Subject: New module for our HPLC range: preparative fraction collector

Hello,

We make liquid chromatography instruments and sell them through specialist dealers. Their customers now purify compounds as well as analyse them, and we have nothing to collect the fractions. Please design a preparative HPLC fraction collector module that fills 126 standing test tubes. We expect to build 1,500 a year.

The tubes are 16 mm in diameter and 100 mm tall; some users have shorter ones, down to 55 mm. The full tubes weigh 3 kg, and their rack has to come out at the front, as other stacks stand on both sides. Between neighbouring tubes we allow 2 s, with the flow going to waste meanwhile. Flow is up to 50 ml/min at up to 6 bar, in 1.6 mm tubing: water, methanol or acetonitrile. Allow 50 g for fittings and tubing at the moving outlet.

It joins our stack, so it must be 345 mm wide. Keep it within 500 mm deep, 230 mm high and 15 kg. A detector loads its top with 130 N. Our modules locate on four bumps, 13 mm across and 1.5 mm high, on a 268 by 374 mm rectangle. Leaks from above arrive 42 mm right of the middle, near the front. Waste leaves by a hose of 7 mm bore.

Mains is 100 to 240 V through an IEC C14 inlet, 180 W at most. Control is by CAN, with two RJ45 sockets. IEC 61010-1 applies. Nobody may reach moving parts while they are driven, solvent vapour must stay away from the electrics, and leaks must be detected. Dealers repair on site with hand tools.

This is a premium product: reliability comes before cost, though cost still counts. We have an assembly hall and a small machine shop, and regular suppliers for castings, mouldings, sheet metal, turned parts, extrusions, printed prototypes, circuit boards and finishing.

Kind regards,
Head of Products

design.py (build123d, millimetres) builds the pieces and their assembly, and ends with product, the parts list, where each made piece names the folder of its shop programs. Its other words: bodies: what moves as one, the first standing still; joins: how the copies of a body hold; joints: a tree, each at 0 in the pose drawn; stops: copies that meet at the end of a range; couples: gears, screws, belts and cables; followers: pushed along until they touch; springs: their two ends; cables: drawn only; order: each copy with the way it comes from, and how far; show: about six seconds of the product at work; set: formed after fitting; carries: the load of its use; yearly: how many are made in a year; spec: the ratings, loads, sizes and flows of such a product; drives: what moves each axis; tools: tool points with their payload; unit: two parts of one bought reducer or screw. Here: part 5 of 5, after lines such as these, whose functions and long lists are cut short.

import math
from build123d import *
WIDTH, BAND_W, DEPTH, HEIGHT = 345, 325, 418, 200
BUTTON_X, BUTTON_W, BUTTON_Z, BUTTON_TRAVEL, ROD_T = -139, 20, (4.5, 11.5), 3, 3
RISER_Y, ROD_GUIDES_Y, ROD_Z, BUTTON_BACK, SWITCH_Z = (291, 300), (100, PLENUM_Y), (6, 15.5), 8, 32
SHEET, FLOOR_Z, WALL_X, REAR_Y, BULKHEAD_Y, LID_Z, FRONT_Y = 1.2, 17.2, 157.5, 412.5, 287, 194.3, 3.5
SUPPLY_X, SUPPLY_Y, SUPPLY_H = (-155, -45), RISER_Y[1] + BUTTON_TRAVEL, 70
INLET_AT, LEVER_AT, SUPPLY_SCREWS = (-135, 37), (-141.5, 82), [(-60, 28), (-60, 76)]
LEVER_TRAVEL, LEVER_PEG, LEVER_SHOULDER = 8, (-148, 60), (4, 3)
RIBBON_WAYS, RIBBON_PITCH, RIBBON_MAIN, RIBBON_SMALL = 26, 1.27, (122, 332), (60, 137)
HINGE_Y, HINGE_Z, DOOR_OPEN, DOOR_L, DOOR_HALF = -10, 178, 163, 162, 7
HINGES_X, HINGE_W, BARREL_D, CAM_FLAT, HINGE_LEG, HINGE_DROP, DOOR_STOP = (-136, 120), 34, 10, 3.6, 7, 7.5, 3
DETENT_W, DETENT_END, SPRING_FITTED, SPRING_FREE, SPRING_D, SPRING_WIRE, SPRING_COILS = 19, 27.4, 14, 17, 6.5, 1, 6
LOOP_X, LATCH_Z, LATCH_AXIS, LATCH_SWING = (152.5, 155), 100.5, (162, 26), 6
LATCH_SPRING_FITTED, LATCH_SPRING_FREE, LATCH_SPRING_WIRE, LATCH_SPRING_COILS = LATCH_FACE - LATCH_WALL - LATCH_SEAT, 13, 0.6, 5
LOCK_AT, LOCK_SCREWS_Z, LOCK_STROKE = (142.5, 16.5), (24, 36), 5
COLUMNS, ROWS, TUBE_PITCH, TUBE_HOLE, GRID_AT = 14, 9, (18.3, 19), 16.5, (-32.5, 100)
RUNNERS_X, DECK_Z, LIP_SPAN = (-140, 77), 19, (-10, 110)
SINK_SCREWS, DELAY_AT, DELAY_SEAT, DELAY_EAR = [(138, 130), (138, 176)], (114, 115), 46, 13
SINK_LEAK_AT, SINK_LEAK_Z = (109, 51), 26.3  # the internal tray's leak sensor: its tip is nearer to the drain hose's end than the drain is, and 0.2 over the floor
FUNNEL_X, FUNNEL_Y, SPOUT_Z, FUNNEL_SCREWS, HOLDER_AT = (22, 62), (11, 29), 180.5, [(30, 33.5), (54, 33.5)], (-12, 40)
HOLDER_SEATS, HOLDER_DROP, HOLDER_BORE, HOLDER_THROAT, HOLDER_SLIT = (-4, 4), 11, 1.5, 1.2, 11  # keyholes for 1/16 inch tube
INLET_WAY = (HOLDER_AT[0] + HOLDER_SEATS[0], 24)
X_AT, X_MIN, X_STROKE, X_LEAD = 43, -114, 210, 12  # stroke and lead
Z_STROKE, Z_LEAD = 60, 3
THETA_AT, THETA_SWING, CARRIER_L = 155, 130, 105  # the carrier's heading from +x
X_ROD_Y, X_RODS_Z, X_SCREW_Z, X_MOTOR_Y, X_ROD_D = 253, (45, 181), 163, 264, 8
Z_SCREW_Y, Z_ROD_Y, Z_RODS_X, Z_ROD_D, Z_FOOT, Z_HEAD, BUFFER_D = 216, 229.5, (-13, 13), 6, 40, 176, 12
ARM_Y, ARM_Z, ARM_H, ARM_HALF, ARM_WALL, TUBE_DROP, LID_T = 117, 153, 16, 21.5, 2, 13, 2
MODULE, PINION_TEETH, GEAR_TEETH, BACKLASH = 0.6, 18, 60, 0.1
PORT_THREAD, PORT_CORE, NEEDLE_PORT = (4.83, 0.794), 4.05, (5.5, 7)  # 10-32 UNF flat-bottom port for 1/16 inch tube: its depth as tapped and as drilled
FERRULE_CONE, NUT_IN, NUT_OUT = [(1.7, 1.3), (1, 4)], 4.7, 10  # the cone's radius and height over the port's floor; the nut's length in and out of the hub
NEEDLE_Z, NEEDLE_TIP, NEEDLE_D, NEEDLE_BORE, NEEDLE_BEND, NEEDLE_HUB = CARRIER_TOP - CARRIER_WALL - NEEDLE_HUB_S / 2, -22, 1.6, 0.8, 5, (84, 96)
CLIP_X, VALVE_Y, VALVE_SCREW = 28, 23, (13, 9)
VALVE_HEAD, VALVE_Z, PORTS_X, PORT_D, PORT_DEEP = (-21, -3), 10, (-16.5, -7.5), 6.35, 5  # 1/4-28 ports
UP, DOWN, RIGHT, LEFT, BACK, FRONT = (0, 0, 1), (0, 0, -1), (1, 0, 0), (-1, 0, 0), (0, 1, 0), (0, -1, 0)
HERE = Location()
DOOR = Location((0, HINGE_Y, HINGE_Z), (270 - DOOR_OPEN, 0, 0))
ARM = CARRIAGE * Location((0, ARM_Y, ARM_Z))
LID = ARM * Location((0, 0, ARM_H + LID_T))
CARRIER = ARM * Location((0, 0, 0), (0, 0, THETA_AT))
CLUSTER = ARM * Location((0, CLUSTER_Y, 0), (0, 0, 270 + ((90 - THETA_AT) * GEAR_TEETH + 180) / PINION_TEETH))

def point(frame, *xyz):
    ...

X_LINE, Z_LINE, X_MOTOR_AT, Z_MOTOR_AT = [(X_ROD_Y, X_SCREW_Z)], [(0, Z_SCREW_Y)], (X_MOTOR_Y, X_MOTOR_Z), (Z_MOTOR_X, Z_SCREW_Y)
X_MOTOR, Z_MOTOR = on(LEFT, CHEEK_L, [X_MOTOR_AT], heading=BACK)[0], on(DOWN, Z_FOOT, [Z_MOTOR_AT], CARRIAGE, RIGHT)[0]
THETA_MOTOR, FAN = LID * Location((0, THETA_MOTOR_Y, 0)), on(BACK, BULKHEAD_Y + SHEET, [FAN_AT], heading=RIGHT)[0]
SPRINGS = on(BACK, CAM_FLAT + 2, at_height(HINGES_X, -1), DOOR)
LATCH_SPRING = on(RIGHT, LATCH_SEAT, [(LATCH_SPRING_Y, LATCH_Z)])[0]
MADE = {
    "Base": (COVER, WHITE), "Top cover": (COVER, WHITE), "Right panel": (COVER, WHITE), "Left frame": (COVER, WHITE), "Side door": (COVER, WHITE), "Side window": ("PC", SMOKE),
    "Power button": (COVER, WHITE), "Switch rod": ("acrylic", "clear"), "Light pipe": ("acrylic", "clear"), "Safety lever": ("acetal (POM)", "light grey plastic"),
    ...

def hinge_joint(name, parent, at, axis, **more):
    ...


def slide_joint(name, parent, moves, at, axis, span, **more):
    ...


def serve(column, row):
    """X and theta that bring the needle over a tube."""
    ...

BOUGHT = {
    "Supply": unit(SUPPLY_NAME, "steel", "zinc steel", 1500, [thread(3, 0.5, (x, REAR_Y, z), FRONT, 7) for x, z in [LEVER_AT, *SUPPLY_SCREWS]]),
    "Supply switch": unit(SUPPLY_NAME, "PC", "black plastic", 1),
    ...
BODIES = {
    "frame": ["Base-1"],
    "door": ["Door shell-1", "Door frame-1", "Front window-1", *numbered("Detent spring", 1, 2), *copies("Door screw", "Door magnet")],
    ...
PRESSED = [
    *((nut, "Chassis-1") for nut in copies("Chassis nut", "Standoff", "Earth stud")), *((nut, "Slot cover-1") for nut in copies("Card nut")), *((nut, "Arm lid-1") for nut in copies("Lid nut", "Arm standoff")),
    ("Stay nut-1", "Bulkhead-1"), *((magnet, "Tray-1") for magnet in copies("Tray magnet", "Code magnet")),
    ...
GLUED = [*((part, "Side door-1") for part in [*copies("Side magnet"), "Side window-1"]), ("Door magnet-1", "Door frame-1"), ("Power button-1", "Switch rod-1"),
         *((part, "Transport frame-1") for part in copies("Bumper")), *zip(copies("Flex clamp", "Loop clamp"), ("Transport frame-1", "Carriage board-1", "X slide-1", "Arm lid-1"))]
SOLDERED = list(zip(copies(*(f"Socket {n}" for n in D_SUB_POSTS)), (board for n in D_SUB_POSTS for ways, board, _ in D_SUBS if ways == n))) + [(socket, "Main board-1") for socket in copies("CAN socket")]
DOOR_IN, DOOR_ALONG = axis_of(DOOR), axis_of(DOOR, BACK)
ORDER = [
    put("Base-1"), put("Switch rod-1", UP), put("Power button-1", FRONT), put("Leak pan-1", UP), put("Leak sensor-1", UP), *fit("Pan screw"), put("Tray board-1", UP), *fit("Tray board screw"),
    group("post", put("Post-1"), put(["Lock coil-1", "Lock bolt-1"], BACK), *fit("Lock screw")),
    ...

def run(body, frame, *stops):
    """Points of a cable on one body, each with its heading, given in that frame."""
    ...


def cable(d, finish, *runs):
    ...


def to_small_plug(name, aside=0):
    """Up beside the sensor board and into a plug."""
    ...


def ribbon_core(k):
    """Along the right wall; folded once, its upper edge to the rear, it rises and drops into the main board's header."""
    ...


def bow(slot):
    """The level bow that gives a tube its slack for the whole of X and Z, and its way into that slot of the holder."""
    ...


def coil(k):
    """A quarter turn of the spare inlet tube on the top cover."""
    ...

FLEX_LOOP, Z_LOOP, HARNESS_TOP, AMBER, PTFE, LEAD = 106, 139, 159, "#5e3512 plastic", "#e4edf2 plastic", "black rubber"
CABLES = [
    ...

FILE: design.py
    cable(1.8, LEAD, run("frame", HERE, ((DELAY_AT[0] + 7, DELAY_AT[1], 52), RIGHT), ((138, 98, 52), FRONT), ((137, 66, 58), FRONT)), to_small_plug("delay")),
    cable(1.8, LEAD, run("frame", HERE, ((SINK_LEAK_AT[0] + 14, SINK_LEAK_AT[1], SINK_LEAK_Z + 1), RIGHT), ((142, 50, 42), UP), ((141, 47, 66), UP)), to_small_plug("drain")),
    *(ribbon_core(k) for k in range(RIBBON_WAYS)),
    # PTFE tubes of 1.6 x 0.8: outlet, inlet and waste. Out of use, the inlet lies coiled on top and the waste's free end is tucked into the recess.
    cable(1.6, PTFE, run("arm", LID, ((VALVE_HEAD[0] - 8, VALVE_Y + 2, VALVE_Z), LEFT), ((-35, 17, 12), FRONT), ((-20, 0, 15), RIGHT), ((-7, 0, 15), RIGHT), ((0, 0, 8), DOWN), ((0, 0, -18), DOWN)),
          run("carrier", CARRIER, ((0, 0, -10), DOWN), ((7, 0, -16.5), RIGHT), ((CLIP_X - 7, 0, -11.2), RIGHT), ((50, 0, NEEDLE_Z), RIGHT), ((NEEDLE_HUB[0] - NUT_OUT - 2, 0, NEEDLE_Z), RIGHT), ((NEEDLE_HUB[0] + NEEDLE_PORT[1], 0, NEEDLE_Z), RIGHT))),
    cable(1.6, PTFE, run("arm", LID, ((PORTS_X[0], VALVE_Y - 17, VALVE_Z), FRONT), ((PORTS_X[0], -12, VALVE_Z), FRONT)),
          run("frame", HERE, *bow(HOLDER_SEATS[0]), ((*INLET_WAY, LID_Z - 2), UP), ((INLET_WAY[0], 34, HEIGHT + 4), BACK), *(coil(k) for k in range(13)))),
    cable(1.6, PTFE, run("arm", LID, ((PORTS_X[1], VALVE_Y - 17, VALVE_Z), FRONT), ((PORTS_X[1], -12, VALVE_Z), FRONT)),
          run("frame", HERE, *bow(HOLDER_SEATS[1]), ((10, 20, 172), RIGHT), ((105, 14, 170), RIGHT), ((126, 14, 150), DOWN), ((127, 24, 40), DOWN), ((130, 24, 16), DOWN),
              ((116, 24, 8), LEFT), ((50, 14, 8), (-5, -1, 0)), ((20, 6, 6.5), (-1, -1, 0)), ((12, -3, 7.5), (-1, -2, 0)), ((9, -14, 11), FRONT), ((17, -55, 8), (0.2, -1, -0.1)), ((24, -88, 1.2), (1, -0.3, 0)), ((33, -62, 3), BACK), ((13, -14, 6), (-0.3, 1, 0)), ((8, 12, 3.5), BACK))),
    # The drain hose is corrugated, and drawn smooth
    cable(8, "#a9adb3 plastic", run("frame", HERE, ((FUNNEL_X[1] + 13, 20, SPOUT_Z), RIGHT), ((103, 20, SPOUT_Z - 1), RIGHT), ((131, 20, 151), DOWN), ((131, 20, 135), DOWN), ((128, 46, 82), DOWN), ((128, 46, 40), DOWN))),
]

X_RANGE, THETA_RANGE = (X_MIN - X_AT, X_MIN + X_STROKE - X_AT), (270 - THETA_SWING - THETA_AT, 270 + THETA_SWING - THETA_AT)
STAKED = ("X slide", "Z arm", "Tray")  # their lugs are heat-staked over the bushes and magnets
DIP = -52  # the needle's depth over tubes of 50 mm

product = {
    "name": "Preparative HPLC fraction collector",
    "yearly": 1500,
    "pieces": {**{name: {"folder": name.lower().replace(" ", "_"), "material": material, "finish": finish, **({"set": True} if name in STAKED else {})}
                  for name, (material, finish) in MADE.items()}, **BOUGHT},
    "bodies": BODIES,
    "joins": [*([a, b, "press"] for a, b in PRESSED), ["Front window-1", "Door shell-1", "snap"], ["Top cover-1", "Top plate-1", "snap"], ["Needle hub-1", "Needle carrier-1", "snap"],
              ["Needle-1", "Needle hub-1", "braze"], ["Side magnet-3", "Chassis-1", "magnet"], ["Side magnet-2", "Top plate-1", "magnet"], *([a, b, "glue"] for a, b in GLUED),
              *([a, b, "solder"] for a, b in SOLDERED), ["Air sensor-1", "Main board-1", "solder"]],
    "joints": [
        # X has its whole range with the carrier forward, and theta with the carriage in the middle; elsewhere the controller keeps the carrier off the walls.
        # Homing: Z rises; if the vane is seen, X first goes 12 to the right, so that the carrier clears the side door from the rear rows;
        # theta swings to the vane's edge, which is straight forward, and then X runs to the left.
        slide_joint("x", "frame", "carriage", (X_AT, X_ROD_Y, X_RODS_Z[1]), RIGHT, X_RANGE, after={"theta": 270 - THETA_AT}),
        slide_joint("z", "carriage", "arm", (X_AT, Z_ROD_Y, ARM_Z), UP, (-Z_STROKE, 0)),
        {**hinge_joint("theta", "arm", point(ARM, 0, 0, 0), UP, range=list(THETA_RANGE), after={"x": X_MIN + X_STROKE / 2 - X_AT}), "moves": "carrier"},
        hinge_joint("x screw", "frame", (0, *X_LINE[0]), RIGHT), hinge_joint("x rotor", "frame", point(X_MOTOR, 0, 0, 0), RIGHT),
        hinge_joint("z screw", "carriage", (X_AT, Z_SCREW_Y, Z_FOOT), UP), hinge_joint("z rotor", "carriage", point(Z_MOTOR, 0, 0, 0), UP),
        hinge_joint("cluster", "arm", point(CLUSTER, 0, 0, 8), UP), hinge_joint("theta rotor", "arm", point(THETA_MOTOR, 0, 0, 0), UP),
        hinge_joint("door", "frame", (0, HINGE_Y, HINGE_Z), RIGHT, range=[0, DOOR_OPEN], after={"latch": LATCH_SWING}, holds_by=["Detent-1", "Hinge-1"]),
        *(slide_joint(f"{side} detent", "door", f"{side} detent", point(DOOR, x, 15, 0), DOOR_ALONG, (0, BARREL_D / 2 - CAM_FLAT)) for side, x in zip(("left", "right"), HINGES_X)),
        slide_joint("tray", "frame", "tray", (*GRID_AT, DECK_Z), FRONT, (0, 200), comes_out=True, lifts_off=True),
        slide_joint("safety lever", "frame", "safety lever", (LEVER_AT[0], REAR_Y + SHEET, LEVER_AT[1]), RIGHT, (0, LEVER_TRAVEL)),
        slide_joint("button", "frame", "button", (BUTTON_X, 0, 8), BACK, (0, BUTTON_TRAVEL)),
        slide_joint("switch", "frame", "switch", (BUTTON_X, SUPPLY_Y, SWITCH_Z), BACK, (0, BUTTON_TRAVEL)),  # its own spring returns the rod
        hinge_joint("latch", "frame", (*LATCH_AXIS, LATCH_Z), UP, range=[0, LATCH_SWING]),
        slide_joint("lock", "frame", "bolt", (*LOCK_AT, 35), UP, (0, LOCK_STROKE)),  # the solenoid's own rod rises behind the door's hook, and drops without power
        hinge_joint("fan", "frame", point(FAN, 0, 0, 12), BACK),
    ],
    "stops": [{"joint": "door", "at": 0, "between": ["Door shell-1", "Hinge-1"]}, {"joint": "door", "at": DOOR_OPEN, "between": ["Door frame-1", "Post-1"]},
              {"joint": "x", "at": X_RANGE[0], "between": ["X slide-1", "Bumper-1"]}, {"joint": "x", "at": X_RANGE[1], "between": ["Z motor-1", "Bumper-2"]},
              {"joint": "z", "at": -Z_STROKE, "between": ["Z arm-1", "Lower buffer-1"]}, {"joint": "z", "at": 0, "between": ["Z arm-1", "Upper buffer-1"]},
              *({"joint": "latch", "at": at, "between": ["Latch-1", "Latch housing-1"]} for at in (0, LATCH_SWING)),
              {"joint": "button", "at": 0, "between": ["Switch rod-1", "Chassis-1"]}, {"joint": "button", "at": BUTTON_TRAVEL, "between": ["Power button-1", "Base-1"]},
              *({"joint": "safety lever", "at": at, "between": ["Safety lever-1", "Lever screw-1"]} for at in (0, LEVER_TRAVEL)),
              {"joint": "tray", "at": 0, "between": ["Tray-1", "Tray base-1"]}],
    "couples": [
        {"follows": "x screw", "drive": "x", "ratio": -360 / X_LEAD, "between": ["X lead screw-1", "X nut-1"], "unit": True},
        {"follows": "x rotor", "drive": "x screw", "between": ["Pulley-1", "X screw pulley-1"], "belt": "X belt-1"},
        {"follows": "z screw", "drive": "z", "ratio": -360 / Z_LEAD, "between": ["Z lead screw-1", "Z nut-1"], "unit": True},
        {"follows": "z rotor", "drive": "z screw", "between": ["Pulley-2", "Pulley-3"], "belt": "Z belt-1"},
        {"follows": "cluster", "drive": "theta", "ratio": -GEAR_TEETH / PINION_TEETH, "between": ["Cluster-1", "Theta gear-1"]},
        {"follows": "theta rotor", "drive": "cluster", "between": ["Theta rotor-1", "Cluster-1"], "belt": "Theta belt-1"},
    ],
    "followers": [*({"joint": f"{side} detent", "between": [f"Detent-{k}", f"Hinge-{k}"], "toward": -1} for k, side in enumerate(("left", "right"), 1)),
                  {"joint": "switch", "between": ["Supply switch-1", "Switch rod-1"], "toward": -1}],
    "springs": [{"copy": "Latch spring-1", "from": ["frame", point(LATCH_SPRING, 0, 0, 0)], "to": ["latch", point(LATCH_SPRING, 0, 0, LATCH_SPRING_FITTED)]},
                *({"copy": f"Detent spring-{k}", "from": [f"{side} detent", point(place, 0, 0, 0)], "to": ["door", point(place, 0, 0, SPRING_FITTED)]}
                  for k, (side, place) in enumerate(zip(("left", "right"), SPRINGS), 1))],
    # Rated at a third of the motors' holding torque (theta: half), with 50% for the X screw, 30% for the Z screw and 85% for belt and gears.
    "drives": [{"joint": "x", "by": ["X motor-1", "X motor shaft-1"], "rated": 19, "peak": 55, "speed": 250},
               {"joint": "z", "by": ["Z motor-1", "Z motor shaft-1"], "rated": 25, "peak": 70, "speed": 60},
               {"joint": "theta", "by": ["Theta motor-1", "Theta rotor-1"], "rated": 0.14, "peak": 0.28, "speed": 400},
               {"joint": "lock", "by": ["Lock coil-1", "Lock bolt-1"], "rated": 0.5, "peak": 2, "speed": 100},
               {"joint": "fan", "by": ["Fan frame-1", "Fan rotor-1"], "rated": 0.003, "peak": 0.006, "speed": 18000}],
    "tools": [{"on": "Needle-1", "at": point(CARRIER, CARRIER_L, 0, NEEDLE_TIP), "payload_kg": 0.05}],
    "carries": [{"on": ["Tray-1"], "newtons": 30}, {"on": ["Top cover-1"], "newtons": 130}],  # full tubes; a detector stacked on top
    "cables": CABLES,
    "order": ORDER,
    "show": [{"move": serve(2, 1), "seconds": 1}, {"move": {"z": DIP}, "seconds": 0.9}, {"move": serve(2, 2), "seconds": 0.4}, {"move": serve(2, 3), "seconds": 0.4}, {"move": serve(7, 1), "seconds": 0.6},
             {"move": serve(14, 1), "seconds": 0.8}, {"move": serve(14, 4), "seconds": 0.6}, {"move": {"z": 0}, "seconds": 0.9}, {"move": {"x": 0, "theta": 0}, "seconds": 0.8}],
    "spec": {"grams": 13500, "size": [WIDTH, None, None], "volts": 230, "watts": 180,
             "flows": [{"of": "water", "bar": 6, "in": point(CARRIER, NEEDLE_HUB[0] - NUT_OUT + 1, 0, NEEDLE_Z), "out": point(CARRIER, CARRIER_L, 0, NEEDLE_TIP + 0.5), "bore": NEEDLE_BORE}]},
}
